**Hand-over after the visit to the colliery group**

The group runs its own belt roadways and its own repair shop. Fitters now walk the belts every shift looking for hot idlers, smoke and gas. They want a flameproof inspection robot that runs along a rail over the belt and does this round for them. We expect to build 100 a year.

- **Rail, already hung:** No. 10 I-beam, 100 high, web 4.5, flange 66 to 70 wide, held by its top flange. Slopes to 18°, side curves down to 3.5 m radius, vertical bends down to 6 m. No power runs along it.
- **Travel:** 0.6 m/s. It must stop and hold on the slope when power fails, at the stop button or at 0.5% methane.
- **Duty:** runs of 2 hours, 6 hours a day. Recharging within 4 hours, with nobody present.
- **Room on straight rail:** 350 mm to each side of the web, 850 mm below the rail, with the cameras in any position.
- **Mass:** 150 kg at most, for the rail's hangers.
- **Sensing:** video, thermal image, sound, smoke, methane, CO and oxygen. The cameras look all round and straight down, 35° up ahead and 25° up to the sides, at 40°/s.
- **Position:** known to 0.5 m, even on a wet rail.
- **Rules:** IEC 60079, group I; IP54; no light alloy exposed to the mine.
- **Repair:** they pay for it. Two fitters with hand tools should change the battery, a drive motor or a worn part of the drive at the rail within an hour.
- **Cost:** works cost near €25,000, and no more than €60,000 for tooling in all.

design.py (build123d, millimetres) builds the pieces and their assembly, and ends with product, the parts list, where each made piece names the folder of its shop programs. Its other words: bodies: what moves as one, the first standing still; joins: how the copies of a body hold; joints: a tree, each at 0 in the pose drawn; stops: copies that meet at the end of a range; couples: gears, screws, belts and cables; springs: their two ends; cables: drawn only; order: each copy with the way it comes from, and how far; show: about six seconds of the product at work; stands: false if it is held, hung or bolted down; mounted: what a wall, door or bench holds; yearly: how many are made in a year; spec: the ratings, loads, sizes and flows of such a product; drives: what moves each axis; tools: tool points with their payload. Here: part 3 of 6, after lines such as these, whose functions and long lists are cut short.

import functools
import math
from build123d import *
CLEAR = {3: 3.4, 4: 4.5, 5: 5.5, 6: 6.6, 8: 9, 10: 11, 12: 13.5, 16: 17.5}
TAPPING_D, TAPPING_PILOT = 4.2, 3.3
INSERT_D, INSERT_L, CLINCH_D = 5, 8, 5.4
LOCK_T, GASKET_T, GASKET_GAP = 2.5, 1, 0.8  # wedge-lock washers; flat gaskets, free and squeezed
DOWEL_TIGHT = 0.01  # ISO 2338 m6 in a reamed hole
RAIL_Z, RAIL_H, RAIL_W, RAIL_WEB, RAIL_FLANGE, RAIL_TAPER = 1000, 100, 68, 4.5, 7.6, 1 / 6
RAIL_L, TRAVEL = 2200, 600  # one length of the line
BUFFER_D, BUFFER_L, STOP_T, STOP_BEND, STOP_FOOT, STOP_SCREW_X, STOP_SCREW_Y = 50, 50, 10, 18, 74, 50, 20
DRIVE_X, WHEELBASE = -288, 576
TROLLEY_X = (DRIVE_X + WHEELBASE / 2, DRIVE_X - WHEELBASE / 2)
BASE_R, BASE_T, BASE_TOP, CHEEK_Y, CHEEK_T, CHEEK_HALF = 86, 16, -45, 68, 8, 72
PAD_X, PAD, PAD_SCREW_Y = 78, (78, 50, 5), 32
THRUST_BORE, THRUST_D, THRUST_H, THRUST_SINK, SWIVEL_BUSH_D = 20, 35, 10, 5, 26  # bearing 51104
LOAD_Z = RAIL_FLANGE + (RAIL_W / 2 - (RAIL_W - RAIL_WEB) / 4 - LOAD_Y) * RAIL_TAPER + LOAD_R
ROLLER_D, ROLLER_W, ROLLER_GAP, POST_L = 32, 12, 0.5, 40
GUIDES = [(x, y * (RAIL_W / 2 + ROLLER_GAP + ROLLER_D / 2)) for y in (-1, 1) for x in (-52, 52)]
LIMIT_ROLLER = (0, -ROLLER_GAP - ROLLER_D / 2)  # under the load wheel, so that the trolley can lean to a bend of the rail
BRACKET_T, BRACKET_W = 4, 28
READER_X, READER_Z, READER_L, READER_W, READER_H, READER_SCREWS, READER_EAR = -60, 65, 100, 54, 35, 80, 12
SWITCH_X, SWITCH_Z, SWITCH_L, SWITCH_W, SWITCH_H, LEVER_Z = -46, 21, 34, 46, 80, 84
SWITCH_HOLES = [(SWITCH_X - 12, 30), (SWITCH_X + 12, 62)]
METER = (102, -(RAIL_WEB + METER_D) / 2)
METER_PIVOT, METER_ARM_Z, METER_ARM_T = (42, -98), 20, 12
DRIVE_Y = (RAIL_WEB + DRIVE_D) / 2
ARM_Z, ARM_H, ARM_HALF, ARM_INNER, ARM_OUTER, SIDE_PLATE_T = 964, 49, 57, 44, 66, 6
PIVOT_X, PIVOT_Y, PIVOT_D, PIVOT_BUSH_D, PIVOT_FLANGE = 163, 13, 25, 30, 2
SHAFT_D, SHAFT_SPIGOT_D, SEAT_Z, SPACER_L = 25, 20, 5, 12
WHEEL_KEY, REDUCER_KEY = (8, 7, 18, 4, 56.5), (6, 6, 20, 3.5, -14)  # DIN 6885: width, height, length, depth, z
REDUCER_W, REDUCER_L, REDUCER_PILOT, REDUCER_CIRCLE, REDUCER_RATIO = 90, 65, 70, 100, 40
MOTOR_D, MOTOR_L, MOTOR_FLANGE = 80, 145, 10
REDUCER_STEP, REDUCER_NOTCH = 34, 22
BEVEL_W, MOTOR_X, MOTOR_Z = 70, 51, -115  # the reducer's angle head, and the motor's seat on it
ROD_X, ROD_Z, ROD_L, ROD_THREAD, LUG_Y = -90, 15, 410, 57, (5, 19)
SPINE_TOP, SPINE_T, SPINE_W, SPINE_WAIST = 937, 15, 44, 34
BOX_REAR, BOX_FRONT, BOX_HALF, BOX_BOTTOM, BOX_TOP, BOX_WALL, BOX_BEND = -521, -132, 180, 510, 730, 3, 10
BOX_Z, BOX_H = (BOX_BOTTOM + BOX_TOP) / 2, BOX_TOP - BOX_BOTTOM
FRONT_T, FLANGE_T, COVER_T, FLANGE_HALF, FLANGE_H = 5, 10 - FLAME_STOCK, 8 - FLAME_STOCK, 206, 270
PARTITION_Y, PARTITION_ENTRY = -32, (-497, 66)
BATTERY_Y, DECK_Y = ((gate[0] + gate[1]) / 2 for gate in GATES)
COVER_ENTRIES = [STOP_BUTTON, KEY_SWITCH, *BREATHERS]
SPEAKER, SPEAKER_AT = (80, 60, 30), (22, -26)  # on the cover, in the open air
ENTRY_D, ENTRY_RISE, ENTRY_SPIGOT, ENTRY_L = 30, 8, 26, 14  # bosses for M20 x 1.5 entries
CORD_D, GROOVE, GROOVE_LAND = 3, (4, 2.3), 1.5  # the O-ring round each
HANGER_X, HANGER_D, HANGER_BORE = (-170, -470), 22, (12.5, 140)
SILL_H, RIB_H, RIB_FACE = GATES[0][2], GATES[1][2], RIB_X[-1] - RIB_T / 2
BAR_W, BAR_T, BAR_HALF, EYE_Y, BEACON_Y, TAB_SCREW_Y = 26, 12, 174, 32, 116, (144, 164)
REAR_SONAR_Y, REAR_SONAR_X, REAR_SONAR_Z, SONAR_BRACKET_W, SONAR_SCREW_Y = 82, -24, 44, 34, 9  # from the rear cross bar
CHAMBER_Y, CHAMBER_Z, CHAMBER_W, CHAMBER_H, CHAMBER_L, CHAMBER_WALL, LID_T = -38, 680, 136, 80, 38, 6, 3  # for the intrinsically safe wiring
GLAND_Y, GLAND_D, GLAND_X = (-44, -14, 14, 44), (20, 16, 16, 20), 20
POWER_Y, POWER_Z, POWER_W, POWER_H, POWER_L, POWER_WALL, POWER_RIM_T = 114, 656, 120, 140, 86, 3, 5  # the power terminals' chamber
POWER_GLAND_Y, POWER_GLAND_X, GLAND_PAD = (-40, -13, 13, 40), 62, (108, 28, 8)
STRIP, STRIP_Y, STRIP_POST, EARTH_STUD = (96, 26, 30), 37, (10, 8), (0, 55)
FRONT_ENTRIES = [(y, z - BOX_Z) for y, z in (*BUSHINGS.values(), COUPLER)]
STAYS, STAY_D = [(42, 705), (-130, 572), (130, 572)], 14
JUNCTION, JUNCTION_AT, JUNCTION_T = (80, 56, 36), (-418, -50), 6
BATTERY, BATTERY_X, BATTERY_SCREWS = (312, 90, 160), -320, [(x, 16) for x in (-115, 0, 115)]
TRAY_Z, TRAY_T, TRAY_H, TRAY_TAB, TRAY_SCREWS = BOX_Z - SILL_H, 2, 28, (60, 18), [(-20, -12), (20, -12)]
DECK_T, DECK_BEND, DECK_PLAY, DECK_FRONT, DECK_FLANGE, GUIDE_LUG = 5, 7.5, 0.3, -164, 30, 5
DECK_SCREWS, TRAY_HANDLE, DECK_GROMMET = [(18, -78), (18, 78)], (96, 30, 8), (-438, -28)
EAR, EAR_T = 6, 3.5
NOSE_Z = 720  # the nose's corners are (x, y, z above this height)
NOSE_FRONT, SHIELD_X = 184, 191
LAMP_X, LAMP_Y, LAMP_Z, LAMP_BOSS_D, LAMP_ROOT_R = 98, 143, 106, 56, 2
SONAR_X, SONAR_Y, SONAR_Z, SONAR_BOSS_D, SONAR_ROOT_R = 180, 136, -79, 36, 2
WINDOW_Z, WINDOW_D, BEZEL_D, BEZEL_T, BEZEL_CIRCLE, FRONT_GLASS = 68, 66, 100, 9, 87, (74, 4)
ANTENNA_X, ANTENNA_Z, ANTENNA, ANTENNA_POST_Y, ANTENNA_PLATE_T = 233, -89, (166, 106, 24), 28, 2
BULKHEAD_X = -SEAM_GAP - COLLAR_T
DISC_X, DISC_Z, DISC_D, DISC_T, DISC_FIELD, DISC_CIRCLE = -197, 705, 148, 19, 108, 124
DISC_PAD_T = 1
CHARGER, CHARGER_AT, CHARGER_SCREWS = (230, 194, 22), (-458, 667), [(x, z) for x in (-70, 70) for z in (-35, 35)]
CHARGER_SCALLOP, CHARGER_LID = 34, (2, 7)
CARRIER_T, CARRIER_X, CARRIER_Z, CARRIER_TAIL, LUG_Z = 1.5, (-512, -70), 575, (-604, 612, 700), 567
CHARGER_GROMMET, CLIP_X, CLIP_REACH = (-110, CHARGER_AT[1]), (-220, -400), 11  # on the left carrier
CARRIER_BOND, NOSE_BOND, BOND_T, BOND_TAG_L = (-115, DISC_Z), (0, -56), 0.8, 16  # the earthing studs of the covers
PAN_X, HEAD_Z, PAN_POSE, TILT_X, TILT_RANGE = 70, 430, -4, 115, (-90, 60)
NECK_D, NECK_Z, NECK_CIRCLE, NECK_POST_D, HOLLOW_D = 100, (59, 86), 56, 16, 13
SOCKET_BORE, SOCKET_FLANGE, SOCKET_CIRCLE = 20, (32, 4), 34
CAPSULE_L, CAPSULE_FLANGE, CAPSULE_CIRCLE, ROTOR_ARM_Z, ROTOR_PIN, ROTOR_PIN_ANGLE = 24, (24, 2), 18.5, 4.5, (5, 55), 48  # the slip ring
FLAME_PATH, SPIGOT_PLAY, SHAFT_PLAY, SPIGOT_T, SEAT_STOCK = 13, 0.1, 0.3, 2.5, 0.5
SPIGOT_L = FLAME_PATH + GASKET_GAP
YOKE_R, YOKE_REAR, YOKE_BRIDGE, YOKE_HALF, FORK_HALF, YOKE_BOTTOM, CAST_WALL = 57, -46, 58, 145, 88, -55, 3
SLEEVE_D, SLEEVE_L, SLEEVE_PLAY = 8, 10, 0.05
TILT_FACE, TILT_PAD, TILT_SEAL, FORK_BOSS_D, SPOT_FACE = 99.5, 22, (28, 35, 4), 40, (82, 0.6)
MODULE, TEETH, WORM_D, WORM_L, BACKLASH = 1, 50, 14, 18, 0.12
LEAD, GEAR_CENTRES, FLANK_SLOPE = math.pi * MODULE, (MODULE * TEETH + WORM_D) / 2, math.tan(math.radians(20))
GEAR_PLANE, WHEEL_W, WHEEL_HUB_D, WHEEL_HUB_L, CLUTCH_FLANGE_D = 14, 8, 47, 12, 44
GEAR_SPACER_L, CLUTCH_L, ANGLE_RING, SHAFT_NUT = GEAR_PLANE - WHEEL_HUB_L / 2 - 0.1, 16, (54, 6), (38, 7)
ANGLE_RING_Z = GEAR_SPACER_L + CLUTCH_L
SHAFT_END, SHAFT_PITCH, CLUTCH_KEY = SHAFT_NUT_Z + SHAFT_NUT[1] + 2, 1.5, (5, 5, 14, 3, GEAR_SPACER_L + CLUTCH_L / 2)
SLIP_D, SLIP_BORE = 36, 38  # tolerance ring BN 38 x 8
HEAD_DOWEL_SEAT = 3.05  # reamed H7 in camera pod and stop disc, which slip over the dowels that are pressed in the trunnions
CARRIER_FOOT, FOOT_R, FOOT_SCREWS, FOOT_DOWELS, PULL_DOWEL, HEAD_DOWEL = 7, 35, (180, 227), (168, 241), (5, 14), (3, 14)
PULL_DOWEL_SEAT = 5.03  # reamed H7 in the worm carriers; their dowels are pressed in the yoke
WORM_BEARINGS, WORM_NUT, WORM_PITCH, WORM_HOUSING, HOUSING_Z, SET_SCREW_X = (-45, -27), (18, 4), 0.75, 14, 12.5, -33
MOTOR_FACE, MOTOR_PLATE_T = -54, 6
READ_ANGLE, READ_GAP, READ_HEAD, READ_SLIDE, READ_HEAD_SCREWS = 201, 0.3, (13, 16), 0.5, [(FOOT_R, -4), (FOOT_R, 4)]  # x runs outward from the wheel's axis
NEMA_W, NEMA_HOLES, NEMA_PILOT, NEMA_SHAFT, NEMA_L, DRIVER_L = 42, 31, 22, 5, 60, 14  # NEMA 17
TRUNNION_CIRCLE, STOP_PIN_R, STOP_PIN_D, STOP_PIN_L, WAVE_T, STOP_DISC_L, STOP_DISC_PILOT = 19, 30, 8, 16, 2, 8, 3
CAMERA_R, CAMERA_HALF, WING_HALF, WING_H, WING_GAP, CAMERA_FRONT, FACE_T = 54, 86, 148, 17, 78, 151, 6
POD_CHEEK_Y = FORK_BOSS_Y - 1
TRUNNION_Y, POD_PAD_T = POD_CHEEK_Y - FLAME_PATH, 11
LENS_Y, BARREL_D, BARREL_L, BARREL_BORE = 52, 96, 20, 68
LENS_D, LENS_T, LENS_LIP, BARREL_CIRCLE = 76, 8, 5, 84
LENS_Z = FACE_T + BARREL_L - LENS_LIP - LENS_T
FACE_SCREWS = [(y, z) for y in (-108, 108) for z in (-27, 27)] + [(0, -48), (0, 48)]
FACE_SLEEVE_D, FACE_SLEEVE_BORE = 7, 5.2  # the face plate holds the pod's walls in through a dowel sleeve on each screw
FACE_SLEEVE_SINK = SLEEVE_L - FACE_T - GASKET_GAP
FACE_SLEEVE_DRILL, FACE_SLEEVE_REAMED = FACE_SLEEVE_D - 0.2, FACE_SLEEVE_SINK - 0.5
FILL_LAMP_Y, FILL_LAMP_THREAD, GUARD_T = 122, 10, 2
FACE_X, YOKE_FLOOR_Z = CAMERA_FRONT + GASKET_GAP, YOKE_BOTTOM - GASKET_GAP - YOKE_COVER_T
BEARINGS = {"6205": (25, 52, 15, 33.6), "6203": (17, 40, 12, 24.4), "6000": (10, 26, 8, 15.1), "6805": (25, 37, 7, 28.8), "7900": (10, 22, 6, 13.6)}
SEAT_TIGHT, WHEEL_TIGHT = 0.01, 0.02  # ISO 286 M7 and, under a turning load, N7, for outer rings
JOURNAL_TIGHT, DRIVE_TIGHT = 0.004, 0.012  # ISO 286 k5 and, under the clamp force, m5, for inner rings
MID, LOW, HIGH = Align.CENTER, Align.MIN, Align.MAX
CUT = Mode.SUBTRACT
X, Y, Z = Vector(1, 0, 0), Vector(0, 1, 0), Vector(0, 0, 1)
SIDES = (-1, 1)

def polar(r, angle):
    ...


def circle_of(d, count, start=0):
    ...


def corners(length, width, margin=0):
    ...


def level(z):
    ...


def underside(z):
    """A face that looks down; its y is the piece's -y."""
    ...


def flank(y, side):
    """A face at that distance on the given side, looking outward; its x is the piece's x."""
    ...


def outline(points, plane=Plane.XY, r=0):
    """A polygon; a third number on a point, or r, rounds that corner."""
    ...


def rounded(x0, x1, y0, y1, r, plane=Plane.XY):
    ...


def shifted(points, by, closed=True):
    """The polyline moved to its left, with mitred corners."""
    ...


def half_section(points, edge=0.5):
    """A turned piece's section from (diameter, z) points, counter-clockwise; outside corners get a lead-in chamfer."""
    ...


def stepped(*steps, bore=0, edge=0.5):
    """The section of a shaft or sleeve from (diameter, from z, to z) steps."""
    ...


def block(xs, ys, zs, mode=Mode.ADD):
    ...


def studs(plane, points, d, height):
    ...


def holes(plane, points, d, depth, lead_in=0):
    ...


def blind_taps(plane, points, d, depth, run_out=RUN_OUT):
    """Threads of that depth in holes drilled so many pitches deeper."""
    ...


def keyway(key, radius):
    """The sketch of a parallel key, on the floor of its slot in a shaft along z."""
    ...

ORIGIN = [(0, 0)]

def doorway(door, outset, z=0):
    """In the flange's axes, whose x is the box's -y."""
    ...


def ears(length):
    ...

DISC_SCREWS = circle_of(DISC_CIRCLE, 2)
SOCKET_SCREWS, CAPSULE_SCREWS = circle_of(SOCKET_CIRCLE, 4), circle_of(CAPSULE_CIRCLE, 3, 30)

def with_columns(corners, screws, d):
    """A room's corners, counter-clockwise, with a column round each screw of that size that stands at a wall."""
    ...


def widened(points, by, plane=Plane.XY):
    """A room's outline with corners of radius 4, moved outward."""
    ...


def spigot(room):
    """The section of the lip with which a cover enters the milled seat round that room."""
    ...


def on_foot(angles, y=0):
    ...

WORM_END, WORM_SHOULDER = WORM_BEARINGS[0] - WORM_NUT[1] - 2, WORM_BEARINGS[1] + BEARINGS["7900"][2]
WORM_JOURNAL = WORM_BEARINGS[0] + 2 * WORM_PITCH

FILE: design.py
def worm_blank(stock=0):
    """Before its thread is cut; stock is left on the journal's diameter for grinding."""
    bore = BEARINGS["7900"][0]
    with BuildPart() as blank:
        revolve(stepped((bore, WORM_END, WORM_JOURNAL), (bore + JOURNAL_TIGHT + stock, WORM_JOURNAL + 0.5, WORM_SHOULDER), (13, WORM_SHOULDER, WORM_SHOULDER + 4),
                        (11, WORM_SHOULDER + 4, -WORM_L / 2), (WORM_D + 2 * MODULE, -WORM_L / 2, WORM_L / 2), edge=0.3))
        holes(underside(WORM_END), ORIGIN, NEMA_SHAFT, 22)
        holes(underside(WORM_END), ORIGIN, NEMA_SHAFT - 0.2, 23)
    return blank.part


def make_worm():
    """Single start, right hand, hardened. A nut on its M10 x 0.75 end preloads both bearings, and the stepper's shaft goes into that end."""
    tip, root = WORM_D / 2 + MODULE, WORM_D / 2 - 1.25 * MODULE
    groove = [(r, way * (LEAD / 4 + BACKLASH / 2 + (r - WORM_D / 2) * FLANK_SLOPE)) for r, way in ((root, -1), (tip + 0.3, -1), (tip + 0.3, 1), (root, 1))]
    turn = Solid.sweep(outline(groove, Plane.XZ).face(), Wire([Edge.make_helix(LEAD, LEAD, WORM_D / 2)]), is_frenet=True)
    with BuildPart() as worm:
        add(worm_blank())
        holes(flank(6, -1), [(0, SET_SCREW_X)], 3, 6)
        for k in range(-4, 4):
            add(Pos(0, 0, k * LEAD) * turn, mode=CUT)
    return worm.part


CLUTCH_KEYWAY = SHAFT_D / 2 + CLUTCH_KEY[1] - CLUTCH_KEY[3] + 0.3


def make_gear_spacer():
    """Bears on the bearing's inner ring, and is one of the two cheeks between which the worm wheel can slip."""
    with BuildPart() as spacer:
        revolve(stepped((31, 0, GEAR_SPACER_L - 2), (CLUTCH_FLANGE_D, GEAR_SPACER_L - 2, GEAR_SPACER_L), bore=SHAFT_D + 0.1, edge=0.3))
    return spacer.part


def make_clutch_hub():
    """Keyed to its shaft. The worm wheel is piloted on its two lands, and driven by the tolerance ring in the groove between them."""
    near, far, flange, land = GEAR_PLANE - WHEEL_W / 2, GEAR_PLANE + WHEEL_W / 2, 2 * GEAR_PLANE - GEAR_SPACER_L, SLIP_BORE - 0.08
    with BuildPart() as hub:
        revolve(stepped((land, GEAR_SPACER_L, near), (SLIP_D, near, far), (land, far, flange), (CLUTCH_FLANGE_D, flange, ANGLE_RING_Z), bore=SHAFT_D + 0.02, edge=0.3))
        block((0, CLUTCH_KEYWAY), (-CLUTCH_KEY[0] / 2, CLUTCH_KEY[0] / 2), (GEAR_SPACER_L, ANGLE_RING_Z), CUT)
    return hub.part


TRUNNION_SCREWS, TRUNNION_DOWELS = circle_of(TRUNNION_CIRCLE, 4, 45), circle_of(TRUNNION_CIRCLE, 2, 90)
TRUNNION_ROOT, TRUNNION_END = TRUNNION_Y - TILT_FACE, WAVE_T + STOP_DISC_PILOT


def make_stop_disc():
    """Its slot ends two degrees past each end of the tilt range; the pin stands on -y when the pod is level."""
    down, up = TILT_RANGE
    with BuildPart() as disc:
        revolve(stepped((2 * STOP_PIN_R + 16, 0, STOP_DISC_L - 4), (SHAFT_D + 7, STOP_DISC_L - 4, STOP_DISC_L), bore=HOLLOW_D, edge=0.3))
        holes(underside(0), ORIGIN, SHAFT_D + 0.02, STOP_DISC_PILOT, 0.3)
        holes(level(STOP_DISC_L), TRUNNION_SCREWS, CLEAR[3], STOP_DISC_L)
        holes(level(STOP_DISC_L), TRUNNION_DOWELS, HEAD_DOWEL_SEAT, STOP_DISC_L)
        with BuildSketch():
            SlotArc(Edge.make_circle(STOP_PIN_R, start_angle=270 + down - 1, end_angle=270 + up + 1), STOP_PIN_D + 1)
        extrude(amount=STOP_DISC_L, mode=CUT)
    return disc.part


MOTOR_SCREWS = corners(NEMA_HOLES, NEMA_HOLES)
READ_SEAT = Plane(Pos(0, -GEAR_CENTRES, ANGLE_RING_Z - GEAR_PLANE) * Rot(0, 0, READ_ANGLE))


def make_worm_carrier():
    """The worm lies along x and its wheel toward -y. The foot reaches round the wheel and stands on a sole; its two dowels set the centre distance,
    and are drawn by their threads. The pillar between them carries the read head, square to the angle ring."""
    (far, near), (_, outside, width, _), w, plate = WORM_BEARINGS, BEARINGS["7900"], NEMA_W / 2, MOTOR_FACE + MOTOR_PLATE_T
    motor, front = Plane((MOTOR_FACE, 0, 0), x_dir=Y, z_dir=-X), Plane.YZ.offset(WORM_SHOULDER)
    half = [(MOTOR_FACE, w), (plate, w), (plate, WORM_HOUSING, 5), (WORM_SHOULDER, WORM_HOUSING)]
    foot = [*half, (WORM_SHOULDER, -WORM_HOUSING), (-8, -56), (-14, -69, 4), (-28, -61, 10), (-44, -47, 10), (MOTOR_FACE, -w)]
    with BuildPart() as carrier:
        extrude(outline(foot, level(-HOUSING_Z)), CARRIER_FOOT - GEAR_PLANE + HOUSING_Z, dir=Z)
        with BuildSketch(level(-GEAR_PLANE)):
            with Locations((0, -GEAR_CENTRES)):
                Circle(SPOT_FACE[0] / 2 - 1)
            add(outline(foot), mode=Mode.INTERSECT)
            Rectangle(-2 * MOTOR_FACE, NEMA_W, mode=CUT)  # lets a driver reach the motor's screws
        extrude(amount=GEAR_PLANE - HOUSING_Z)
        holes(level(0), [(0, -GEAR_CENTRES)], WHEEL_HUB_D + 7, GEAR_PLANE)
        extrude(outline(half + [(x, -y, *r) for x, y, *r in half[::-1]], level(-HOUSING_Z)), 2 * HOUSING_Z, dir=Z)
        block((MOTOR_FACE, plate), (-w, w), (-w, w))
        holes(motor, ORIGIN, NEMA_PILOT + 0.1, far - MOTOR_FACE)
        holes(motor, ORIGIN, outside - SEAT_TIGHT, far + width - MOTOR_FACE)
        holes(front, ORIGIN, outside - SEAT_TIGHT, width, 0.3)
        holes(front, ORIGIN, outside - 3, WORM_SHOULDER - far)
        holes(motor, MOTOR_SCREWS, CLEAR[3], MOTOR_PLATE_T)
        holes(level(HOUSING_Z), [(SET_SCREW_X, 0)], 5, HOUSING_Z)
        extrude(rounded(FOOT_R - 5, FOOT_R + 5, -READ_HEAD[1] / 2, READ_HEAD[1] / 2, 2, READ_SEAT), ANGLE_RING_Z - CARRIER_FOOT, dir=-Z)
        blind_taps(READ_SEAT, READ_HEAD_SCREWS, 3, 7)
        holes(level(CARRIER_FOOT - GEAR_PLANE), on_foot(FOOT_SCREWS, -GEAR_CENTRES), CLEAR[4], CARRIER_FOOT)
        holes(level(CARRIER_FOOT - GEAR_PLANE), on_foot(FOOT_DOWELS, -GEAR_CENTRES), PULL_DOWEL_SEAT, CARRIER_FOOT)
    return carrier.part


def trunnion(shoulder, end, bore):
    """z runs outward from the bearing's outer face. Its thick end makes two flame paths, in the pod and in the fork."""
    with BuildPart() as shaft:
        revolve(stepped((TILT_SEAL[0], TRUNNION_ROOT, shoulder), (SHAFT_D, shoulder, end), bore=bore, edge=0.3))
        holes(underside(TRUNNION_ROOT), TRUNNION_DOWELS, HEAD_DOWEL[0], HEAD_DOWEL[1] / 2)
    return shaft.part

def make_drive_trunnion():
    """Its nut clamps the right bearing, which locates the pod."""
    with BuildPart() as shaft:
        add(trunnion(-BEARINGS["6805"][2], SHAFT_END, CLEAR[8]))
        extrude(keyway(CLUTCH_KEY, SHAFT_D / 2), 5, mode=CUT)
    return shaft.part


def make_cable_trunnion():
    """The left bearing floats on it under a wave spring."""
    with BuildPart() as shaft:
        add(trunnion(-BEARINGS["6805"][2] - 0.7, TRUNNION_END, HOLLOW_D))
        holes(level(TRUNNION_END), TRUNNION_SCREWS, CLEAR[3], TRUNNION_END - TRUNNION_ROOT)
        holes(level(TRUNNION_END), TRUNNION_DOWELS, HEAD_DOWEL[0], HEAD_DOWEL[1] - STOP_DISC_L + STOP_DISC_PILOT + 1.5)
    return shaft.part


def lozenge_corners(inset):
    half = [(LENS_Y + 4, -CAMERA_R), (WING_HALF, -WING_H), (WING_HALF, WING_H), (LENS_Y + 4, CAMERA_R)]
    return [(y, z, 12 - inset) for y, z in shifted(half + [(-y, -z) for y, z in half], inset)]


def lozenge(inset, plane):
    """The camera pod's cross-section."""
    return outline(lozenge_corners(inset), plane)


def pod_mouth():
    return with_columns(lozenge_corners(CAST_WALL), FACE_SCREWS, 5)


def pod_channel(half, floor, side, front=None):
    """Cuts a channel into the pod's side, from its rear to the tilt axis and round it, or to front."""
    end = half if front is None else front
    extrude(outline([(-2 * CAMERA_R, -half), (end, -half, half - 0.5), (end, half, half - 0.5), (-2 * CAMERA_R, half)], Plane.XZ.offset(-side * floor)), CAMERA_HALF + 1 - floor, dir=side * Y, mode=CUT)


def camera_form(inset, front):
    """The camera pod as a solid about the tilt axis: round behind, with wings that clear the yoke's arms and channels that clear their bosses."""
    with BuildPart() as form:
        extrude(widened(pod_mouth(), 0, Plane.YZ.offset(-CAMERA_R)) if inset else lozenge(0, Plane.YZ.offset(-CAMERA_R)), front + CAMERA_R, dir=X)
        with BuildSketch(Plane.XZ):
            Rectangle(2 * CAMERA_R, 3 * CAMERA_R, align=(HIGH, MID))
            Circle(CAMERA_R - inset, mode=CUT)
        extrude(amount=WING_HALF, both=True, mode=CUT)
        for side in SIDES:
            holes(flank(WING_HALF + 1, side), ORIGIN, 2 * (WING_GAP + inset), WING_HALF + 1 - CAMERA_HALF + inset)
            pod_channel(FORK_BOSS_D / 2 + 2 + inset, POD_CHEEK_Y - inset, side)
            if inset:
                pod_channel(TILT_SEAL[0] / 2 + 4, TRUNNION_Y - POD_PAD_T, side)
            else:
                pod_channel(TILT_SEAL[0] / 2 + 4 - CAST_WALL, TRUNNION_Y - POD_PAD_T + CAST_WALL, side, -TILT_SEAL[0] / 2 - 5)
    return form.part


def camera_room(front):
    """A web between the two cameras ties the pod's top to its bottom."""
    with BuildPart() as room:
        add(camera_form(CAST_WALL, front))
        block((-CAMERA_R, CAMERA_FRONT - FLAME_PATH - 10), (-CAST_WALL / 2, CAST_WALL / 2), (-CAMERA_R, CAMERA_R), CUT)
    return room.part


def make_camera_pod():
    """A flameproof casting: the seats for its face plate and its trunnions are flame paths."""
    face = Plane.YZ.offset(CAMERA_FRONT)
    with BuildPart() as pod:
        add(camera_form(0, CAMERA_FRONT))
        add(camera_room(CAMERA_FRONT + 1), mode=CUT)
        extrude(widened(pod_mouth(), SEAT_STOCK, face), FLAME_PATH, dir=-X, mode=CUT)
        blind_taps(face, FACE_SCREWS, 5, 11)
        holes(face, FACE_SCREWS, FACE_SLEEVE_DRILL, FACE_SLEEVE_SINK)
        holes(face, FACE_SCREWS, FACE_SLEEVE_D, FACE_SLEEVE_REAMED)
        for side in SIDES:
            holes(flank(POD_CHEEK_Y, side), ORIGIN, TILT_SEAL[0] + 0.02, FLAME_PATH, 0.3)
            holes(flank(TRUNNION_Y, side), TRUNNION_DOWELS, HEAD_DOWEL_SEAT, HEAD_DOWEL[1] / 2 + 1.5)
        holes(flank(TRUNNION_Y, -1), ORIGIN, 8, POD_PAD_T)
        holes(flank(TRUNNION_Y, 1), ORIGIN, HOLLOW_D, TRUNNION_Y + CAST_WALL)
        holes(flank(TRUNNION_Y, 1), TRUNNION_SCREWS, 3, POD_PAD_T)
    return pod.part


def make_face_gasket():
    """Keeps water from the flame path, and is no part of it."""
    with BuildPart() as ring:
        extrude(lozenge(0, Plane.XY) - widened(pod_mouth(), SEAT_STOCK), GASKET_T, dir=Z)
        holes(level(GASKET_T), FACE_SCREWS, FACE_SLEEVE_D + 0.2, GASKET_T)
    return ring.part


LENS_AXES, FILL_LAMPS = [(side * LENS_Y, 0) for side in SIDES], [(side * FILL_LAMP_Y, 0) for side in SIDES]


def face_plate_casting():
    top = FACE_T + BARREL_L
    with BuildPart() as casting:
        extrude(lozenge(0, Plane.XY), FACE_T, dir=Z)
        studs(level(FACE_T), LENS_AXES, BARREL_D, BARREL_L)
        chamfer(casting.edges().group_by(Axis.Z)[-1], 3)
        extrude(spigot(pod_mouth()), SPIGOT_L, dir=-Z)
        studs(underside(0), FILL_LAMPS, 26, FILL_LAMP_THREAD - FACE_T)
        holes(level(top), LENS_AXES, BARREL_BORE, top)
        holes(level(top), LENS_AXES[:1], LENS_D + 0.2, GUARD_T)
    return casting.part


def make_face_plate():
    """In one piece with both barrels. Its lip is the flame path, and its reamed holes hold the pod's walls in; the windows are cemented in from behind, so that pressure seats them."""
    with BuildPart() as plate:
        add(face_plate_casting())
        holes(level(FACE_T), FILL_LAMPS, 20, FILL_LAMP_THREAD)  # M20 x 1.5
        holes(level(FACE_T), FACE_SCREWS, FACE_SLEEVE_D + SLEEVE_PLAY, FACE_T)
        holes(underside(0), LENS_AXES, LENS_D + 0.2, LENS_Z + LENS_T, 0.5)
        blind_taps(underside(0), [(y + dy, z) for y, _ in LENS_AXES for dy, z in circle_of(BARREL_CIRCLE, 4, 45)], 3, 8.5)
    return plate.part


def make_window_ring():
    """Between a camera's flange and its window, which it backs against a knock from outside."""
    with BuildPart() as ring:
        revolve(stepped((LENS_D, 0, LENS_Z), bore=BARREL_BORE))
    return ring.part


def make_lens_guard():
    """A ring and a hexagon, with six spokes between them."""
    with BuildPart() as guard:
        with BuildSketch():
            Circle(LENS_D / 2)
            Circle(LENS_D / 2 - 3.5, mode=CUT)
            with PolarLocations(0, 6):
                Rectangle(LENS_D / 2 - 2, 2.4, align=(LOW, MID))
            RegularPolygon(19, 6)
            RegularPolygon(16.2, 6, mode=CUT)
        extrude(amount=GUARD_T)
    return guard.part


# ================================================================ bought parts
def turned(*steps, bore=0, edge=0):
    with BuildPart() as part:
        revolve(stepped(*steps, bore=bore, edge=edge))
    return part.part


def hexagon(across, z0, z1, mode=Mode.ADD):
    with BuildSketch(level(z0)) as sketch:
        RegularPolygon(across / 2, 6, major_radius=False)
    extrude(sketch.sketch, z1 - z0, dir=Z, mode=mode)


KEY_SIZE = {3: 2.5, 4: 3, 5: 4, 6: 5, 8: 6, 12: 10}


@functools.cache
def cap_screw(d, length):
    """ISO 4762."""
    head = {3: 5.5, 4: 7, 5: 8.5, 6: 10, 8: 13, 12: 18}[d]
    with BuildPart() as screw:
        revolve(half_section([(0, -length), (d, -length), (d, 0), (head, 0, 0), (head, d), (0, d)], d / 10))
        hexagon(KEY_SIZE[d], 0.45 * d, d, CUT)
    return screw.part


@functools.cache
def button_screw(d, length):
    """ISO 7380."""
    head, height = {3: 5.7, 4: 7.6, 5: 9.5, 6: 10.5, 8: 14}[d], 0.55 * d
    with BuildPart() as screw:
        revolve(half_section([(0, -length), (d, -length), (d, 0), (head, 0, 0), (head, 0.15 * height, 0), (0.85 * head, 0.6 * height, 0), (0.45 * head, height, 0), (0, height)], d / 10))
        hexagon(math.floor(1.34 * d) / 2, 0.3 * height, height, CUT)
    return screw.part


def tapping_screw(length):
    with BuildPart() as screw:
        revolve(half_section([(0, -length), (TAPPING_D, -length, 1), (TAPPING_D, 0), (8, 0, 0), (8, 3.1, 1), (0, 3.1)]))
        block((-2, 2), (-0.5, 0.5), (1.2, 3.1), CUT)
        block((-0.5, 0.5), (-2, 2), (1.2, 3.1), CUT)
    return screw.part


def set_screw(d, length):
    with BuildPart() as screw:
        revolve(stepped((d, -length, 0), edge=0.12 * d))
        hexagon(d / 2, -length / 2, 0, CUT)
    return screw.part


def nut(d, across, height):
    with BuildPart() as part:
        hexagon(across, 0, height)
        revolve(stepped((1.16 * across, 0, height), bore=d, edge=0) if height < 5 else half_section([(d, 0, 0), (1.16 * across, 0), (1.16 * across, height), (d, height, 0)], 0.06 * across), mode=Mode.INTERSECT)
    return part.part


def lock_nut(d, across, height):
    """With its nylon insert above the hexagon."""
    with BuildPart() as part:
        add(nut(d, across, height))
        revolve(half_section([(d, height), (0.94 * across, height), (0.8 * across, height + 0.3 * d), (d, height + 0.3 * d)], 0))
    return part.part


def lock_washer(d):
    outside, bore = {8: (13.5, 8.7), 12: (19.5, 13)}[d]
    return turned((outside, 0, LOCK_T), bore=bore)


def face_sleeve():
    """Its lead-in passes the end of the reamed seat, so that it stands on the seat's floor."""
    outside = FACE_SLEEVE_D + DOWEL_TIGHT
    with BuildPart() as sleeve:
        revolve(half_section([(FACE_SLEEVE_BORE, 0), (FACE_SLEEVE_D - 0.4, 0), (outside, 1.1), (outside, SLEEVE_L, 0.2), (FACE_SLEEVE_BORE, SLEEVE_L)], 0))
    return sleeve.part


def dowel(d, length):
    """ISO 2338."""
    return turned((d + DOWEL_TIGHT, 0, length), edge=d / 10)


def slotted_nut(d, outside, height):
    """DIN 981."""
    with BuildPart() as ring:
        revolve(half_section([(d, 0, 0), (outside, 0, 0.2 * height), (outside, height, 0.3), (d, height, 0)]))
        with PolarLocations(outside / 2, 4):
            Box(0.1 * outside + 1, 0.1 * outside + 1, height, align=(MID, MID, LOW), mode=CUT)
    return ring.part


def v_ring(seat, section, width):
    """It is stretched 3% onto its seat, and its lip is pressed back by 1 on the face at z = 0."""
    bore, rim = round(0.97 * seat, 1), seat + 2 * section
    with BuildPart() as ring:
        revolve(half_section([(bore, 2.5), (rim - 2.5, -1), (rim, -1), (seat + section, 2.8), (rim, 2.8), (seat + section, width), (bore, width)], 0))
    return ring.part


def bow_handle(centres, height, d):
    """Stands on z = 0, along x."""
    with BuildPart() as handle:
        with BuildLine(Plane.XZ) as bow:
            FilletPolyline((-centres / 2, 0), (-centres / 2, height - d / 2), (centres / 2, height - d / 2), (centres / 2, 0), radius=1.5 * d)
        with BuildSketch(), Locations((-centres / 2, 0)):
            Circle(d / 2)
        sweep(path=bow.line)
    return handle.part


def tray_handle():
    with BuildPart() as handle:
        add(bow_handle(*TRAY_HANDLE))
        holes(underside(0), [(side * TRAY_HANDLE[0] / 2, 0) for side in SIDES], 4, 9)
    return handle.part


def cross_rod():
    """A key in either end holds it while the spring seats are turned."""
    with BuildPart() as rod:
        revolve(stepped((16, -ROD_L, 0), edge=0.6))
        hexagon(8, -8, 0, CUT)
        hexagon(8, -ROD_L, 8 - ROD_L, CUT)
    return rod.part


def snap_bush(hole, length):
    return turned((hole, -length, 0), (hole + 3, 0, 1.5), bore=hole - 3, edge=0.4)


def door_seal(door):
    middle = doorway(door, GROOVE_LAND + GROOVE[0] / 2).wire()
    with BuildPart() as ring:
        with BuildSketch(Plane(middle @ 0, z_dir=middle % 0)):
            Circle(CORD_D / 2)
        sweep(path=middle)
    return ring.part


def shoulder_screw():
    """ISO 7379, 20 x 25."""
    with BuildPart() as screw:
        revolve(stepped((16, -47, -25), (THRUST_BORE - 0.03, -25, 0), (30, 0, 14)))
        hexagon(10, 6, 14, CUT)
    return screw.part


def inner_ring(name):
    bore, _, width, race = BEARINGS[name]
    return turned((race, 0, width), bore=bore, edge=min(0.8, width / 15))


def outer_ring(name):
    _, outside, width, race = BEARINGS[name]
    edge = min(0.8, width / 15)
    with BuildPart() as ring:
        revolve(half_section([(race + 0.2, 0.3), (outside - 0.3 * (outside - race), 0.3), (outside - 0.3 * (outside - race), 0), (outside, 0, edge), (outside, width, edge),
                              (outside - 0.3 * (outside - race), width), (outside - 0.3 * (outside - race), width - 0.3), (race + 0.2, width - 0.3)], 0))
    return ring.part


def lip_seal(shaft, outside, width):
    with BuildPart() as seal:
        revolve(half_section([(shaft + 2, 0), (outside, 0), (outside, width), (outside - 2.5, width), (outside - 2.5, 1.2), (shaft + 3.5, 1.2), (shaft + 2.5, width - 1), (shaft, width - 1), (shaft, width - 2)], 0))
    return seal.part


def parallel_key(key, radius):
    with BuildPart() as part:
        extrude(keyway(key, radius), key[1])
    return part.part


def cable_gland(d):
    across, body, height = {16: (19, 21.2, 25), 20: (22, 24.6, 28)}[d]
    with BuildPart() as gland:
        revolve(half_section([(d - 8, -8), (d, -8), (d, 0), (d - 0.8, 0), (d - 0.8, 5.5), (body, 5.5), (body, height - 6), (d - 0.8, height), (d - 8, height)], 0))
        hexagon(across, 0, 3.5)
        holes(level(height), ORIGIN, d - 8, height + 8)
    return gland.part


def entry(thread, inside, *outside):
    """A fitting for an M20 x 1.5 entry, with its hexagon on z = 0."""
    with BuildPart() as fitting:
        revolve(stepped((17, -inside, -thread), (20, -thread, 0), *outside))
        hexagon(27, 0, 6)
    return fitting.part


def stop_button():
    with BuildPart() as button:
        revolve(half_section([(0, -40), (17, -40), (17, -ENTRY_L), (20, -ENTRY_L), (20, 0), (30, 0), (30, 14), (18, 14), (18, 22), (40, 22), (40, 32, 4), (0, 32)]))
    return button.part


def key_switch():
    return turned((17, -40, -ENTRY_L), (20, -ENTRY_L, 0), (30, 0, 14), (22, 14, 24))


def lifting_eye():
    """DIN 580 M8."""
    with BuildPart() as eye:
        revolve(stepped((8, -13, 0), (20, 0, 6)))
        with Locations(Plane((0, 0, 18), z_dir=Y)):
            Torus(14, 4)
    return eye.part


def beacon():
    with BuildPart() as part:
        revolve(half_section([(0, -11), (12, -11), (12, 0), (24, 0), (24, 12), (16, 12), (16, 178), (40, 178), (40, 225), (46, 225), (46, 233, 0), (38, 244, 0), (20, 250, 0), (0, 251)]))
    return part.part


def unit(size, fins=False):
    """A boxed electrical unit with two ears, and a row of keyed sockets on top."""
    length, width, height = size
    with BuildPart() as part:
        extrude(rounded(-length / 2, length / 2, -width / 2, width / 2, 3), height - 6, dir=Z)
        extrude(rounded(-length / 2 - 2 * EAR, length / 2 + 2 * EAR, -8, 8, 3), EAR_T, dir=Z)
        holes(level(EAR_T), ears(length), CLEAR[4], EAR_T)
        block((-length / 2 + 6, length / 2 - 6), (-7, 7), (height - 6, height))
        for y in range(12, width // 2 - 2, 6) if fins else ():
            for side in SIDES:
                block((-length / 2 + 4, length / 2 - 4), (side * y, side * (y + 2)), (height - 6, height))
    return part.part


def battery():
    """With its plug and a handle on the rear face."""
    length, width, height = BATTERY
    with BuildPart() as pack:
        extrude(rounded(-width / 2, width / 2, 0, height, 4, Plane.YZ), length / 2, both=True)
        block((-length / 2 - 30, -length / 2), (-40, -16), (height - 32, height - 4))
        with Locations(Plane((-length / 2, 0, 60), x_dir=Z, z_dir=-X)):
            add(bow_handle(*TRAY_HANDLE))
        holes(flank(width / 2, -1), BATTERY_SCREWS, 5, 8)
    return pack.part


def speaker():
    """Its face has the horn's grille and the microphone's port."""
    length, width, height = SPEAKER
    with BuildPart() as part:
        extrude(rounded(-length / 2, length / 2, -width / 2, width / 2, 6), height, dir=Z)
        extrude(rounded(-length / 2 - 2 * EAR, length / 2 + 2 * EAR, -8, 8, 3), EAR_T, dir=Z)
        holes(level(EAR_T), ears(length), CLEAR[4], EAR_T)
        holes(level(height), [*ORIGIN, *circle_of(16, 6), *circle_of(32, 12), *circle_of(48, 18), (length / 2 - 7, width / 2 - 10)], 4, 3)
    return part.part


def terminal_strip():
    """Six large and fourteen small terminals on a rail; the wires go in from above."""
    length, width, height = STRIP
    ways = [3.1 + 6.2 * k for k in range(6)] + [length - 2.1 - 4.2 * k for k in range(14)]
    with BuildPart() as strip:
        block((-length / 2, length / 2), (-width / 2, width / 2), (0, height))
        extrude(rounded(-length / 2 - 2 * EAR, length / 2 + 2 * EAR, -7.5, 7.5, 3), EAR_T, dir=Z)
        holes(level(EAR_T), ears(length), CLEAR[4], EAR_T)
        holes(level(height), [(x - length / 2, side * 8) for x in ways for side in SIDES], 3, 8)
    return strip.part


def earth_stud():
    with BuildPart() as part:
        revolve(stepped((12, 0, 12), (6, 12, 22)))
        hexagon(10, 12, 17)
    return part.part


def bond_tag():
    with BuildPart() as tag:
        extrude(rounded(-4, BOND_TAG_L, -4, 4, 3.5), BOND_T, dir=Z)
        block((BOND_TAG_L - 8, BOND_TAG_L), (-2, 2), (0, 4))
        holes(level(BOND_T), ORIGIN, 4.3, BOND_T)
    return tag.part


def cable_clip():
    """Its loop lies along x."""
    with BuildPart() as clip:
        block((-5, 5), (-CLIP_REACH, 5), (0, 2))
        studs(Plane.YZ.offset(-5), [(-CLIP_REACH, 5)], 9, 10)
        holes(Plane.YZ.offset(5), [(-CLIP_REACH, 5)], 6, 10)
        holes(level(2), ORIGIN, CLEAR[4], 2)
    return clip.part


def slab(length, width, height):
    with BuildPart() as part:
        Box(length, width, height, align=(MID, MID, LOW))
    return part.part


RAIL_STOP_X = TRAVEL + WHEELBASE / 2 + PAD_X + PAD[2] + BUFFER_L
RAIL_HOLES = [(end * (RAIL_STOP_X + STOP_SCREW_X), side * STOP_SCREW_Y) for end in SIDES for side in SIDES]


def rail():
    mean = RAIL_W / 2 - (RAIL_W - RAIL_WEB) / 4
    edge, root = (RAIL_FLANGE + (mean - y) * RAIL_TAPER for y in (RAIL_W / 2, RAIL_WEB / 2))
    half = [(RAIL_W / 2, 0, 0), (RAIL_W / 2, edge, 3.3), (RAIL_WEB / 2, root, 6.5), (RAIL_WEB / 2, RAIL_H - root, 6.5), (RAIL_W / 2, RAIL_H - edge, 3.3), (RAIL_W / 2, RAIL_H, 0)]
    with BuildPart() as beam:
        extrude(outline(half + [(-y, z, r) for y, z, r in half[::-1]], Plane.YZ), RAIL_L / 2, both=True)
        holes(level(10), RAIL_HOLES, 8, 10)
    return beam.part


def roller_tread():
    with BuildPart() as roller:
        revolve(half_section([(13.4, 0.5, 0), (ROLLER_D, 0.5), (ROLLER_D, ROLLER_W - 0.5), (13.4, ROLLER_W - 0.5, 0)]))
    return roller.part


def reducer_case():
    """The planetary stage, with the output's bearings."""
    w = REDUCER_W / 2
    with BuildPart() as case:
        extrude(rounded(-w, w, -w, w, 2, level(-REDUCER_L)), REDUCER_L, dir=Z)
        with Locations(level(-REDUCER_STEP)), Locations(*corners(REDUCER_W, REDUCER_W)):
            Box(2 * REDUCER_NOTCH, 2 * REDUCER_NOTCH, REDUCER_L, align=(MID, MID, HIGH), mode=CUT)
        studs(level(0), ORIGIN, REDUCER_PILOT - 0.04, SEAT_Z)
        holes(level(SEAT_Z), ORIGIN, 46, SEAT_Z)
        holes(level(0), ORIGIN, 36.2, REDUCER_L)
        revolve(stepped((44.2, -30.1, -19.9), edge=0), mode=CUT)
        holes(level(0), circle_of(REDUCER_CIRCLE, 4, 45), 6, 16)
    return case.part


def reducer_head():
    """The hypoid stage, in the motor's axes."""
    w, b = REDUCER_W / 2, BEVEL_W / 2
    with BuildPart() as head:
        extrude(rounded(-w, w, -w, w, 4), MOTOR_X - b, dir=Z)
        extrude(rounded(-b, b, MOTOR_X - b, MOTOR_X + b, 6, Plane.XZ.offset(-b)), b - MOTOR_Z - REDUCER_L, dir=-Y)
        holes(underside(0), ORIGIN, REDUCER_PILOT, 4)
        holes(underside(0), ORIGIN, 36.2, MOTOR_X)
        holes(flank(-MOTOR_Z - REDUCER_L, -1), [(0, MOTOR_X)], 14, 1 - MOTOR_Z - REDUCER_L)
        revolve(stepped((44.2, 14.9, 25.1), edge=0), mode=CUT)
        holes(underside(0), circle_of(REDUCER_CIRCLE, 4, 45), 6, 14)
    return head.part


def reducer_output():
    with BuildPart() as sleeve:
        revolve(stepped((12, MOTOR_Z, -34), (36, -34, -30), (44, -30, -20), (36, -20, 0), edge=0))
        holes(level(0), ORIGIN, SHAFT_SPIGOT_D + 0.02, 30)
        block((0, SHAFT_SPIGOT_D / 2 + 2.8), (-REDUCER_KEY[0] / 2, REDUCER_KEY[0] / 2), (-30, 0), CUT)
    return sleeve.part


def reducer_input():
    """In the motor's axes."""
    with BuildPart() as sleeve:
        revolve(stepped((36, 5, 15), (44, 15, 25), (36, 25, MOTOR_X - 6.5), edge=0))
        holes(underside(5), ORIGIN, 14.02, 26)
        block((0, 9.3), (-2.5, 2.5), (5, 31), CUT)
    return sleeve.part


def motor_rotor():
    with BuildPart() as rotor:
        revolve(stepped((14, -130, -80), (40, -80, -18), (14, -18, 28)))
        block((0, 9), (-2.5, 2.5), (8, 26))
    return rotor.part


def motor_stator():
    """From its flange downward: winding, brake and encoder in one flameproof shell."""
    w = REDUCER_W / 2
    with BuildPart() as stator:
        revolve(half_section([(0, -MOTOR_L), (MOTOR_D - 8, -MOTOR_L, 3), (MOTOR_D - 8, -125), (MOTOR_D, -125), (MOTOR_D, -92), (MOTOR_D - 3, -92), (MOTOR_D - 3, -89), (MOTOR_D, -89),
                              (MOTOR_D, 0), (REDUCER_PILOT - 0.04, 0), (REDUCER_PILOT - 0.04, 3), (14.2, 3, 0), (14.2, -16, 0), (41, -16), (41, -82), (14.2, -82, 0), (14.2, -132), (0, -132)]))
        extrude(rounded(-w, w, -w, w, 4, level(-MOTOR_FLANGE)), MOTOR_FLANGE, dir=Z)
        holes(level(0), ORIGIN, 14.2, MOTOR_FLANGE)
        holes(level(0), circle_of(REDUCER_CIRCLE, 4, 45), CLEAR[6], MOTOR_FLANGE)
        studs(Plane.YZ.offset(MOTOR_D / 2 - 6), [(0, -108)], 22, 24)
    return stator.part


def limit_switch():
    """In the cheek's own axes."""
    x, top = SWITCH_X, BRACKET_T + SWITCH_W
    with BuildPart() as switch:
        extrude(rounded(x - SWITCH_L / 2, x + SWITCH_L / 2, SWITCH_Z, SWITCH_Z + 52, 3, level(BRACKET_T)), SWITCH_W, dir=Z)
        extrude(rounded(x - 14, x + 14, SWITCH_Z + 50, SWITCH_Z + SWITCH_H, 6, level(BRACKET_T + 10)), SWITCH_W - 10, dir=Z)
        holes(level(top), SWITCH_HOLES, CLEAR[4], SWITCH_W)
        holes(level(top), [(x, LEVER_Z)], 8.1, 20)
        for k, d in enumerate((20, 15, 18, 14, 17, 13, 15)):
            studs(Plane((x, SWITCH_Z - 5 * k, top - 17), z_dir=-Y), ORIGIN, d, 5)
    return switch.part


def switch_lever():
    """A slotted arm with a roller, about its shaft."""
    with BuildPart() as lever:
        revolve(stepped((8, -18, 0.3), (18, 0.3, 7), (9, 7, 15)))
        extrude(outline([(-8, -52), (8, -52), (8, 46), (4, 56), (4, 72), (-4, 72), (-4, 56), (-8, 46)], level(7), 2), 3, dir=Z)
        for low, high in ((-47, -8), (8, 40)):
            extrude(rounded(-3.5, 3.5, low, high, 3, level(7)), 3, dir=Z, mode=CUT)
        studs(level(10), [(0, 67)], 20, 7)
        studs(level(17), [(0, 67)], 7, 2)
    return lever.part


def tag_reader():
    with BuildPart() as reader:
        extrude(rounded(-READER_L / 2, READER_L / 2, -READER_W / 2, READER_W / 2, 4), READER_H, dir=Z)
        fillet(reader.edges().group_by(Axis.Z)[-1], 3)
        places = [(side * READER_SCREWS / 2, 0) for side in SIDES]
        holes(level(READER_H), places, CLEAR[4], READER_H)
        holes(level(READER_H), places, 8, READER_H - READER_EAR)
    return reader.part


def encoder():
    """Its stud screws into the axle and clamps the bearings' inner rings."""
    with BuildPart() as part:
        revolve(stepped((5, -8.5, 0), (14, 0, 8), (30, 8, 34), (14, 34, 42), (11, 42, 47), (13, 47, 53), (8, 53, 68)))
    return part.part


def shoulder_lamp():
    with BuildPart() as lamp:
        revolve(half_section([(0, -14), (16, -14), (16, 0), (40, 0, 0), (40, 1), (62, 1, 2), (62, 42, 3), (46, 42), (46, 45), (53, 45), (53, 66, 2), (44, 66, 0), (38, 70, 0), (22, 73.5, 0), (0, 74.5)]))
        with PolarLocations(31, 28), Locations((0, 0, 21)):
            Box(5, 2.6, 42, mode=CUT)
    return lamp.part


def fill_lamp():
    """A low rim, with a small domed lens in it."""
    with BuildPart() as lamp:
        revolve(half_section([(0, -26), (17, -26), (17, -FILL_LAMP_THREAD), (20, -FILL_LAMP_THREAD), (20, 0), (30, 0, 0), (30, 2.5), (26, 2.5, 0), (24, 1), (0, 1)]))
        with BuildSketch(Plane.XZ):
            with BuildLine():
                Polyline((0, 5), (0, 1), (8, 1))
                RadiusArc((0, 5), (8, 1), 10)
            make_face()
        revolve()
    return lamp.part


def cable_bush(length):
    return turned((HOLLOW_D + 0.06, -length, 0), bore=HOLLOW_D - 2, edge=0.3)


def front_camera():
    with BuildPart() as camera:
        revolve(stepped((30, -84, -70), (62, -70, -3), (96, -3, 0), (44, 0, 2)))
        holes(level(0), circle_of(BEZEL_CIRCLE, 4, 45), CLEAR[3], 3)
    return camera.part


def smoke_sensor():
    with BuildPart() as can:
        revolve(stepped((16, -14, 0), (42, 0, 28), edge=1))
        with PolarLocations(21, 8), Locations(Pos(0, 0, 14) * Rot(28, 0, 0)):
            Box(4, 2, 22, mode=CUT)
    return can.part


def disc_pad():
    with BuildPart() as pad:
        revolve(stepped((DISC_D - 2, 0, DISC_PAD_T), bore=DISC_FIELD + 2, edge=0))
        holes(level(DISC_PAD_T), DISC_SCREWS, CLEAR[4], DISC_PAD_T)
    return pad.part


def charger():
    """A case with scalloped corners; its lid stands back a little at the seam."""
    (length, width, height), (reach, lid) = CHARGER, CHARGER_LID
    with BuildPart() as panel:
        with BuildSketch(level(1)) as case:
            Rectangle(length, width)
            with Locations(*corners(length, width, -CHARGER_SCALLOP / 2)):
                Circle(1.5 * CHARGER_SCALLOP, mode=CUT)
            fillet(case.vertices(), 10)
        extrude(amount=height - lid - 1)
        with BuildSketch(level(height - lid)):
            add(case.sketch_local)
            offset(amount=-reach)
        extrude(amount=lid)
        chamfer(panel.edges().group_by(Axis.Z)[-1], 3)
        extrude(rounded(CHARGER_SCALLOP - length / 2, length / 2 - CHARGER_SCALLOP, CHARGER_SCALLOP - width / 2, width / 2 - CHARGER_SCALLOP, 10), 1, dir=Z)
        holes(underside(0), CHARGER_SCREWS, 6, 12)
    return panel.part


def stepper():
    """NEMA 17, with its encoder and driver in the cap behind; the shaft points along z."""
    w = NEMA_W / 2
    half = [(w - 4, -w), (w, 4 - w), (w, w - 4), (w - 4, w)]
    with BuildPart() as motor:
        extrude(outline(half + [(-x, -y) for x, y in half]), NEMA_L, dir=-Z)
        extrude(rounded(-w, w, -w, w, 7, level(-NEMA_L)), DRIVER_L, dir=-Z)
        studs(level(0), ORIGIN, NEMA_PILOT, 2)
        holes(level(2), ORIGIN, 13, 1)
        holes(level(2), ORIGIN, 5.1, 44)
        holes(level(-8), ORIGIN, 23, 24)
        holes(level(0), MOTOR_SCREWS, 3, 5)
    return motor.part


def stepper_rotor():
    with BuildPart() as rotor:
        revolve(stepped((5, -40, -31), (22, -31, -9), (NEMA_SHAFT - 0.02, -9, 24), edge=0.3))
        block((2, 3), (-3, 3), (6, 24), CUT)
    return rotor.part


def wheel_teeth(z):
    """The worm wheel's section at that height over its middle, with a tooth on y: what the worm leaves as both turn."""
    pitch, step = MODULE * TEETH / 2, 360 / TEETH
    root = GEAR_CENTRES - math.sqrt((WORM_D / 2 + 1.25 * MODULE) ** 2 - z**2)
    tip = min(GEAR_CENTRES - math.sqrt((WORM_D / 2 - MODULE) ** 2 - z**2), pitch + 1.5 * MODULE)

    def limit(r, way, swing):
        reach = GEAR_CENTRES - r * math.cos(swing)
        groove = LEAD / 4 + (math.hypot(reach, z) - WORM_D / 2) * FLANK_SLOPE - way * LEAD / math.tau * math.atan2(z, reach)
        return math.degrees(swing + (groove - r * math.sin(swing)) / pitch)

    flanks = [[(r, -way * min(limit(r, way, k / 100) for k in range(-45, 46))) for r in (root, (root + tip) / 2, tip)] for way in (1, -1)]
    edges = []
    for k in range(TEETH):
        rise, fall = ([(*polar(r, 90 + k * step + angle), GEAR_PLANE + z) for r, angle in points] for points in flanks)
        edges += [Edge.make_three_point_arc(*rise), Edge.make_line(rise[-1], fall[-1]), Edge.make_three_point_arc(*fall[::-1]),
                  Edge.make_line(fall[0], (*polar(root, 90 + (k + 1) * step + flanks[0][0][1]), GEAR_PLANE + z))]
    return Face(Wire(edges))


def worm_wheel():
    """Throated, so that it touches the worm along lines."""
    with BuildPart() as wheel:
        loft([wheel_teeth(k * WHEEL_W / 4) for k in range(-2, 3)], ruled=True)
        studs(level(GEAR_PLANE - WHEEL_HUB_L / 2), ORIGIN, WHEEL_HUB_D, WHEEL_HUB_L)
        holes(level(GEAR_PLANE + WHEEL_HUB_L / 2), ORIGIN, SLIP_BORE, WHEEL_HUB_L, 0.8)
    return wheel.part


def tolerance_ring():
    """As high as its waves, which hub and wheel squeeze."""
    with BuildPart() as ring:
        revolve(stepped((SLIP_BORE + 0.06, 0, WHEEL_W), bore=SLIP_D - 0.06, edge=0.3))
        block((-SLIP_BORE, 0), (-1.5, 1.5), (0, WHEEL_W), CUT)
    return ring.part


def read_head():
    """Its face is tangent to the ring. It is slid in its slots against a feeler of READ_GAP, and screwed down."""
    face, (depth, width), height = ANGLE_RING[0] / 2 + READ_GAP, READ_HEAD, ANGLE_RING[1]
    with BuildPart() as head:
        extrude(rounded(face, face + depth, -width / 2, width / 2, 2), height, dir=Z)
        with BuildSketch(), Locations(*READ_HEAD_SCREWS):
            SlotCenterToCenter(2 * READ_SLIDE, CLEAR[3])
        extrude(amount=height, mode=CUT)
    return head.part


def pull_dowel():
    """DIN 7979 D."""
    with BuildPart() as pin:
        add(dowel(*PULL_DOWEL))
        holes(level(PULL_DOWEL[1]), ORIGIN, 3, 6)
    return pin.part


def camera_module():
    with BuildPart() as camera:
        revolve(stepped((BARREL_CIRCLE + 7, -3, 0), (50, 0, 7), (42, 7, LENS_Z - 1), edge=0.3))
        extrude(rounded(-26, 26, -26, 26, 6, level(-3)), 88, dir=-Z)
        holes(level(0), circle_of(BARREL_CIRCLE, 4, 45), CLEAR[3], 3)
    return camera.part


def slip_ring():
    """Its body is piloted in the shaft's bore, and its flange lies on z = 0."""
    (flange, t), body = CAPSULE_FLANGE, HOLLOW_D - 0.1
    with BuildPart() as case:
        revolve(half_section([(0, -CAPSULE_L), (body, -CAPSULE_L), (body, 0), (flange, 0), (flange, t), (6.1, t), (6.1, -3.9), (9.1, -3.9), (9.1, -20.1), (0, -20.1)], 0))
        holes(level(t), CAPSULE_SCREWS, CLEAR[3], t)
    return case.part


def slip_ring_rotor():
    """Its forked arm takes the yoke's pin, so that no torque goes through the leads."""
    half = ROTOR_PIN[0] / 2 + 0.1
    with BuildPart() as rotor:
        revolve(stepped((9, -20, -4), (6, -4, ROTOR_ARM_Z), (10, ROTOR_ARM_Z, ROTOR_ARM_Z + 5), edge=0))
        block((0, FOOT_R + 4), (-4.5, 4.5), (ROTOR_ARM_Z, ROTOR_ARM_Z + 2))
        block((FOOT_R - 4, FOOT_R + 4), (-half, half), (ROTOR_ARM_Z, ROTOR_ARM_Z + 2), CUT)
    return rotor.part


def neck_socket():
    """Its spigot is the flame path; the slip ring's plug sits under it."""
    across, t = SOCKET_FLANGE
    with BuildPart() as socket:
        revolve(stepped((12, -FLAME_PATH - 9, -FLAME_PATH - 1), (SOCKET_BORE - SPIGOT_PLAY, -FLAME_PATH - 1, 0), (22, 0, 16), (25, 16, 34), (16, 34, 46)))
        extrude(outline(circle_of(across * math.sqrt(2), 4), r=4), t, dir=Z)
        holes(level(t), SOCKET_SCREWS, CLEAR[4], t)
    return socket.part


def clinch_nut():
    return turned((CLINCH_D, -0.9, 0), (7.9, 0, 2), bore=4)


def o_ring(bore, cord):
    with BuildPart() as ring:
        Torus((bore + cord) / 2, cord / 2)
    return ring.part


# ================================================================ where each copy stands
FLIP = Rot(180, 0, 0)
DATUM = Pos(0, 0, -(HEAD_Z + YOKE_FLOOR_Z - 3.3))  # lowers all heights, so that the screws under the head are at z = 0

def seat(origin, z=Z, x=None):
    return (Plane(origin, z_dir=z) if x is None else Plane(origin, x_dir=x, z_dir=z)).location


def on(frames, points=ORIGIN, z=0, flip=False):
    """Places on the x-y plane of each frame at height z, upside down if flipped."""
    return [frame * Pos(x, y, z) * (FLIP if flip else Pos()) for frame in frames for x, y in points]


def stacked(frames, *heights):
    return [frame * Pos(0, 0, z) for frame in frames for z in heights]


def forward(x, y=0, z=0):
    return seat((x, y, z), X, Y)


RAIL = Pos(DRIVE_X, 0, RAIL_Z)
STOPS = [RAIL * Rot(0, 0, turn) * Pos(RAIL_STOP_X, 0, 0) for turn in (0, 180)]
TROLLEYS = [Pos(x, 0, RAIL_Z) for x in TROLLEY_X]
BASES = [trolley * Pos(0, 0, BASE_TOP) * Rot(0, 0, turn) for trolley, turn in zip(TROLLEYS, (0, 180))]
PADS = [base * forward(PAD_X, 0, -BASE_T / 2) for base in BASES]
CHEEKS = [trolley * Rot(0, 0, turn) * seat((0, -CHEEK_Y, 0), -Y, X) for trolley in TROLLEYS for turn in (0, 180)]
CHEEK_FACES = stacked(CHEEKS, CHEEK_T)
AXLES = on(CHEEKS, [(0, LOAD_Z)], -CHEEK_Y)
GUIDE_POSTS, LIMIT_POSTS = on(TROLLEYS, GUIDES, BASE_TOP), on(CHEEKS, [LIMIT_ROLLER], flip=True)
POSTS = GUIDE_POSTS + LIMIT_POSTS
THRUSTS = stacked(TROLLEYS, BASE_TOP - THRUST_SINK)
METER_AXIS = on(TROLLEYS[:1], [METER])
METER_POST = on(TROLLEYS[:1], [METER_PIVOT], METER_ARM_Z - POST_L)
READER_CHEEKS = CHEEK_FACES[1:3]
READERS = [cheek * seat((READER_X, READER_Z, READER_W / 2 + 6), Y, X) for cheek in READER_CHEEKS]
SPINE = Pos(DRIVE_X, 0, SPINE_TOP - SPINE_T)
ARMS = [Pos(DRIVE_X, side * DRIVE_Y, ARM_Z) for side in SIDES]
PIVOTS = [arm * Pos(PIVOT_X, side * PIVOT_Y, 0) for arm, side in zip(ARMS, SIDES)]
SIDE_PLATES = [arm * seat((0, side * ARM_OUTER, ARM_H / 2), side * Y, X) for arm, side in zip(ARMS, SIDES)]
SPRINGS = [arm * seat((ROD_X, side * LUG_Y[1], ROD_Z), side * Y, X) for arm, side in zip(ARMS, SIDES)]
MOTORS = [arm * seat((MOTOR_X, 0, MOTOR_Z), -X, Y) for arm in ARMS]  # they lie along the rail, 74 over the box, and come off toward the nose
ROD = seat((DRIVE_X + ROD_X, 0, ARM_Z + ROD_Z), Y, X)
FRONT = forward(BOX_FRONT, 0, BOX_Z)
FLANGE = seat((BOX_REAR, 0, BOX_Z), -X, -Y)
BARS = [Pos(x, 0, BOX_TOP) for x in HANGER_X]
CHAMBERS, POWER_CHAMBER = [forward(BOX_FRONT, CHAMBER_Y, CHAMBER_Z)], forward(BOX_FRONT, POWER_Y, POWER_Z)
POWER_RIM, POWER_PAD = POWER_CHAMBER * Pos(0, 0, POWER_L + POWER_RIM_T), POWER_CHAMBER * seat((0, POWER_H / 2, POWER_GLAND_X), Y, X)
STRIPS = [POWER_CHAMBER * Pos(side * STRIP_Y, 0, STRIP_POST[1]) * Rot(0, 0, 90) for side in SIDES]
PARTITION = seat((0, PARTITION_Y, BOX_Z), -Y, X)
COVER_FACE = FLANGE * Pos(0, 0, FLANGE_T + COVER_T)
ENTRIES = on([FRONT], FRONT_ENTRIES) + on([COVER_FACE], [(-y, z) for y, z in COVER_ENTRIES]) + on([PARTITION], [PARTITION_ENTRY])
SPEAKER_SEAT = COVER_FACE * Pos(-SPEAKER_AT[0], SPEAKER_AT[1], JUNCTION_T) * Rot(0, 0, 90)
GLAND_SEATS = [CHAMBERS[0] * seat((y, CHAMBER_H / 2, GLAND_X), Y, Z) for y in GLAND_Y] + [POWER_PAD * Pos(y, 0, GLAND_PAD[2]) * Rot(0, 0, 90) for y in POWER_GLAND_Y]
GLANDS = {d: [at for at, size in zip(GLAND_SEATS, 2 * GLAND_D) if size == d] for d in GLAND_D}
SONAR_BRACKETS = on(BARS[1:], [(0, side * REAR_SONAR_Y) for side in SIDES], BAR_T)
LUGS = [Pos(x, side * BOX_HALF, LUG_Z) * Rot(0, 0, 90 - side * 90) for side in SIDES for x in HANGER_X]
STAY_SEATS = [forward(BOX_FRONT, y, z) for y, z in STAYS]
TRAY, DECK = Pos(BATTERY_X, BATTERY_Y, TRAY_Z), Pos(0, DECK_Y, BOX_Z)
PACK = TRAY * Pos(0, 0, TRAY_T)
DECK_FACES = {side: DECK * flank(DECK_T / 2, side).location for side in SIDES}
DECK_HANDLE = DECK * seat((RIB_FACE - DECK_T, DECK_SCREWS[0][0], 0), -X, Z)
NOSE = Pos(0, 0, NOSE_Z)
BULKHEAD = forward(BULKHEAD_X, 0, NOSE_Z)
WINDOW = forward(SHIELD_X, 0, NOSE_Z + WINDOW_Z)
PANEL = forward(ANTENNA_X, 0, NOSE_Z + ANTENNA_Z)
PANEL_POSTS = [forward(NOSE_FRONT, side * ANTENNA_POST_Y, NOSE_Z + ANTENNA_Z) for side in SIDES]
LAMPS = [forward(LAMP_X, side * LAMP_Y, NOSE_Z + LAMP_Z) for side in SIDES]
SONARS = [forward(SONAR_X, side * SONAR_Y, NOSE_Z + SONAR_Z) for side in SIDES]
SONARS += [bracket * seat((REAR_SONAR_X, 0, REAR_SONAR_Z), -X, Y) for bracket in SONAR_BRACKETS]
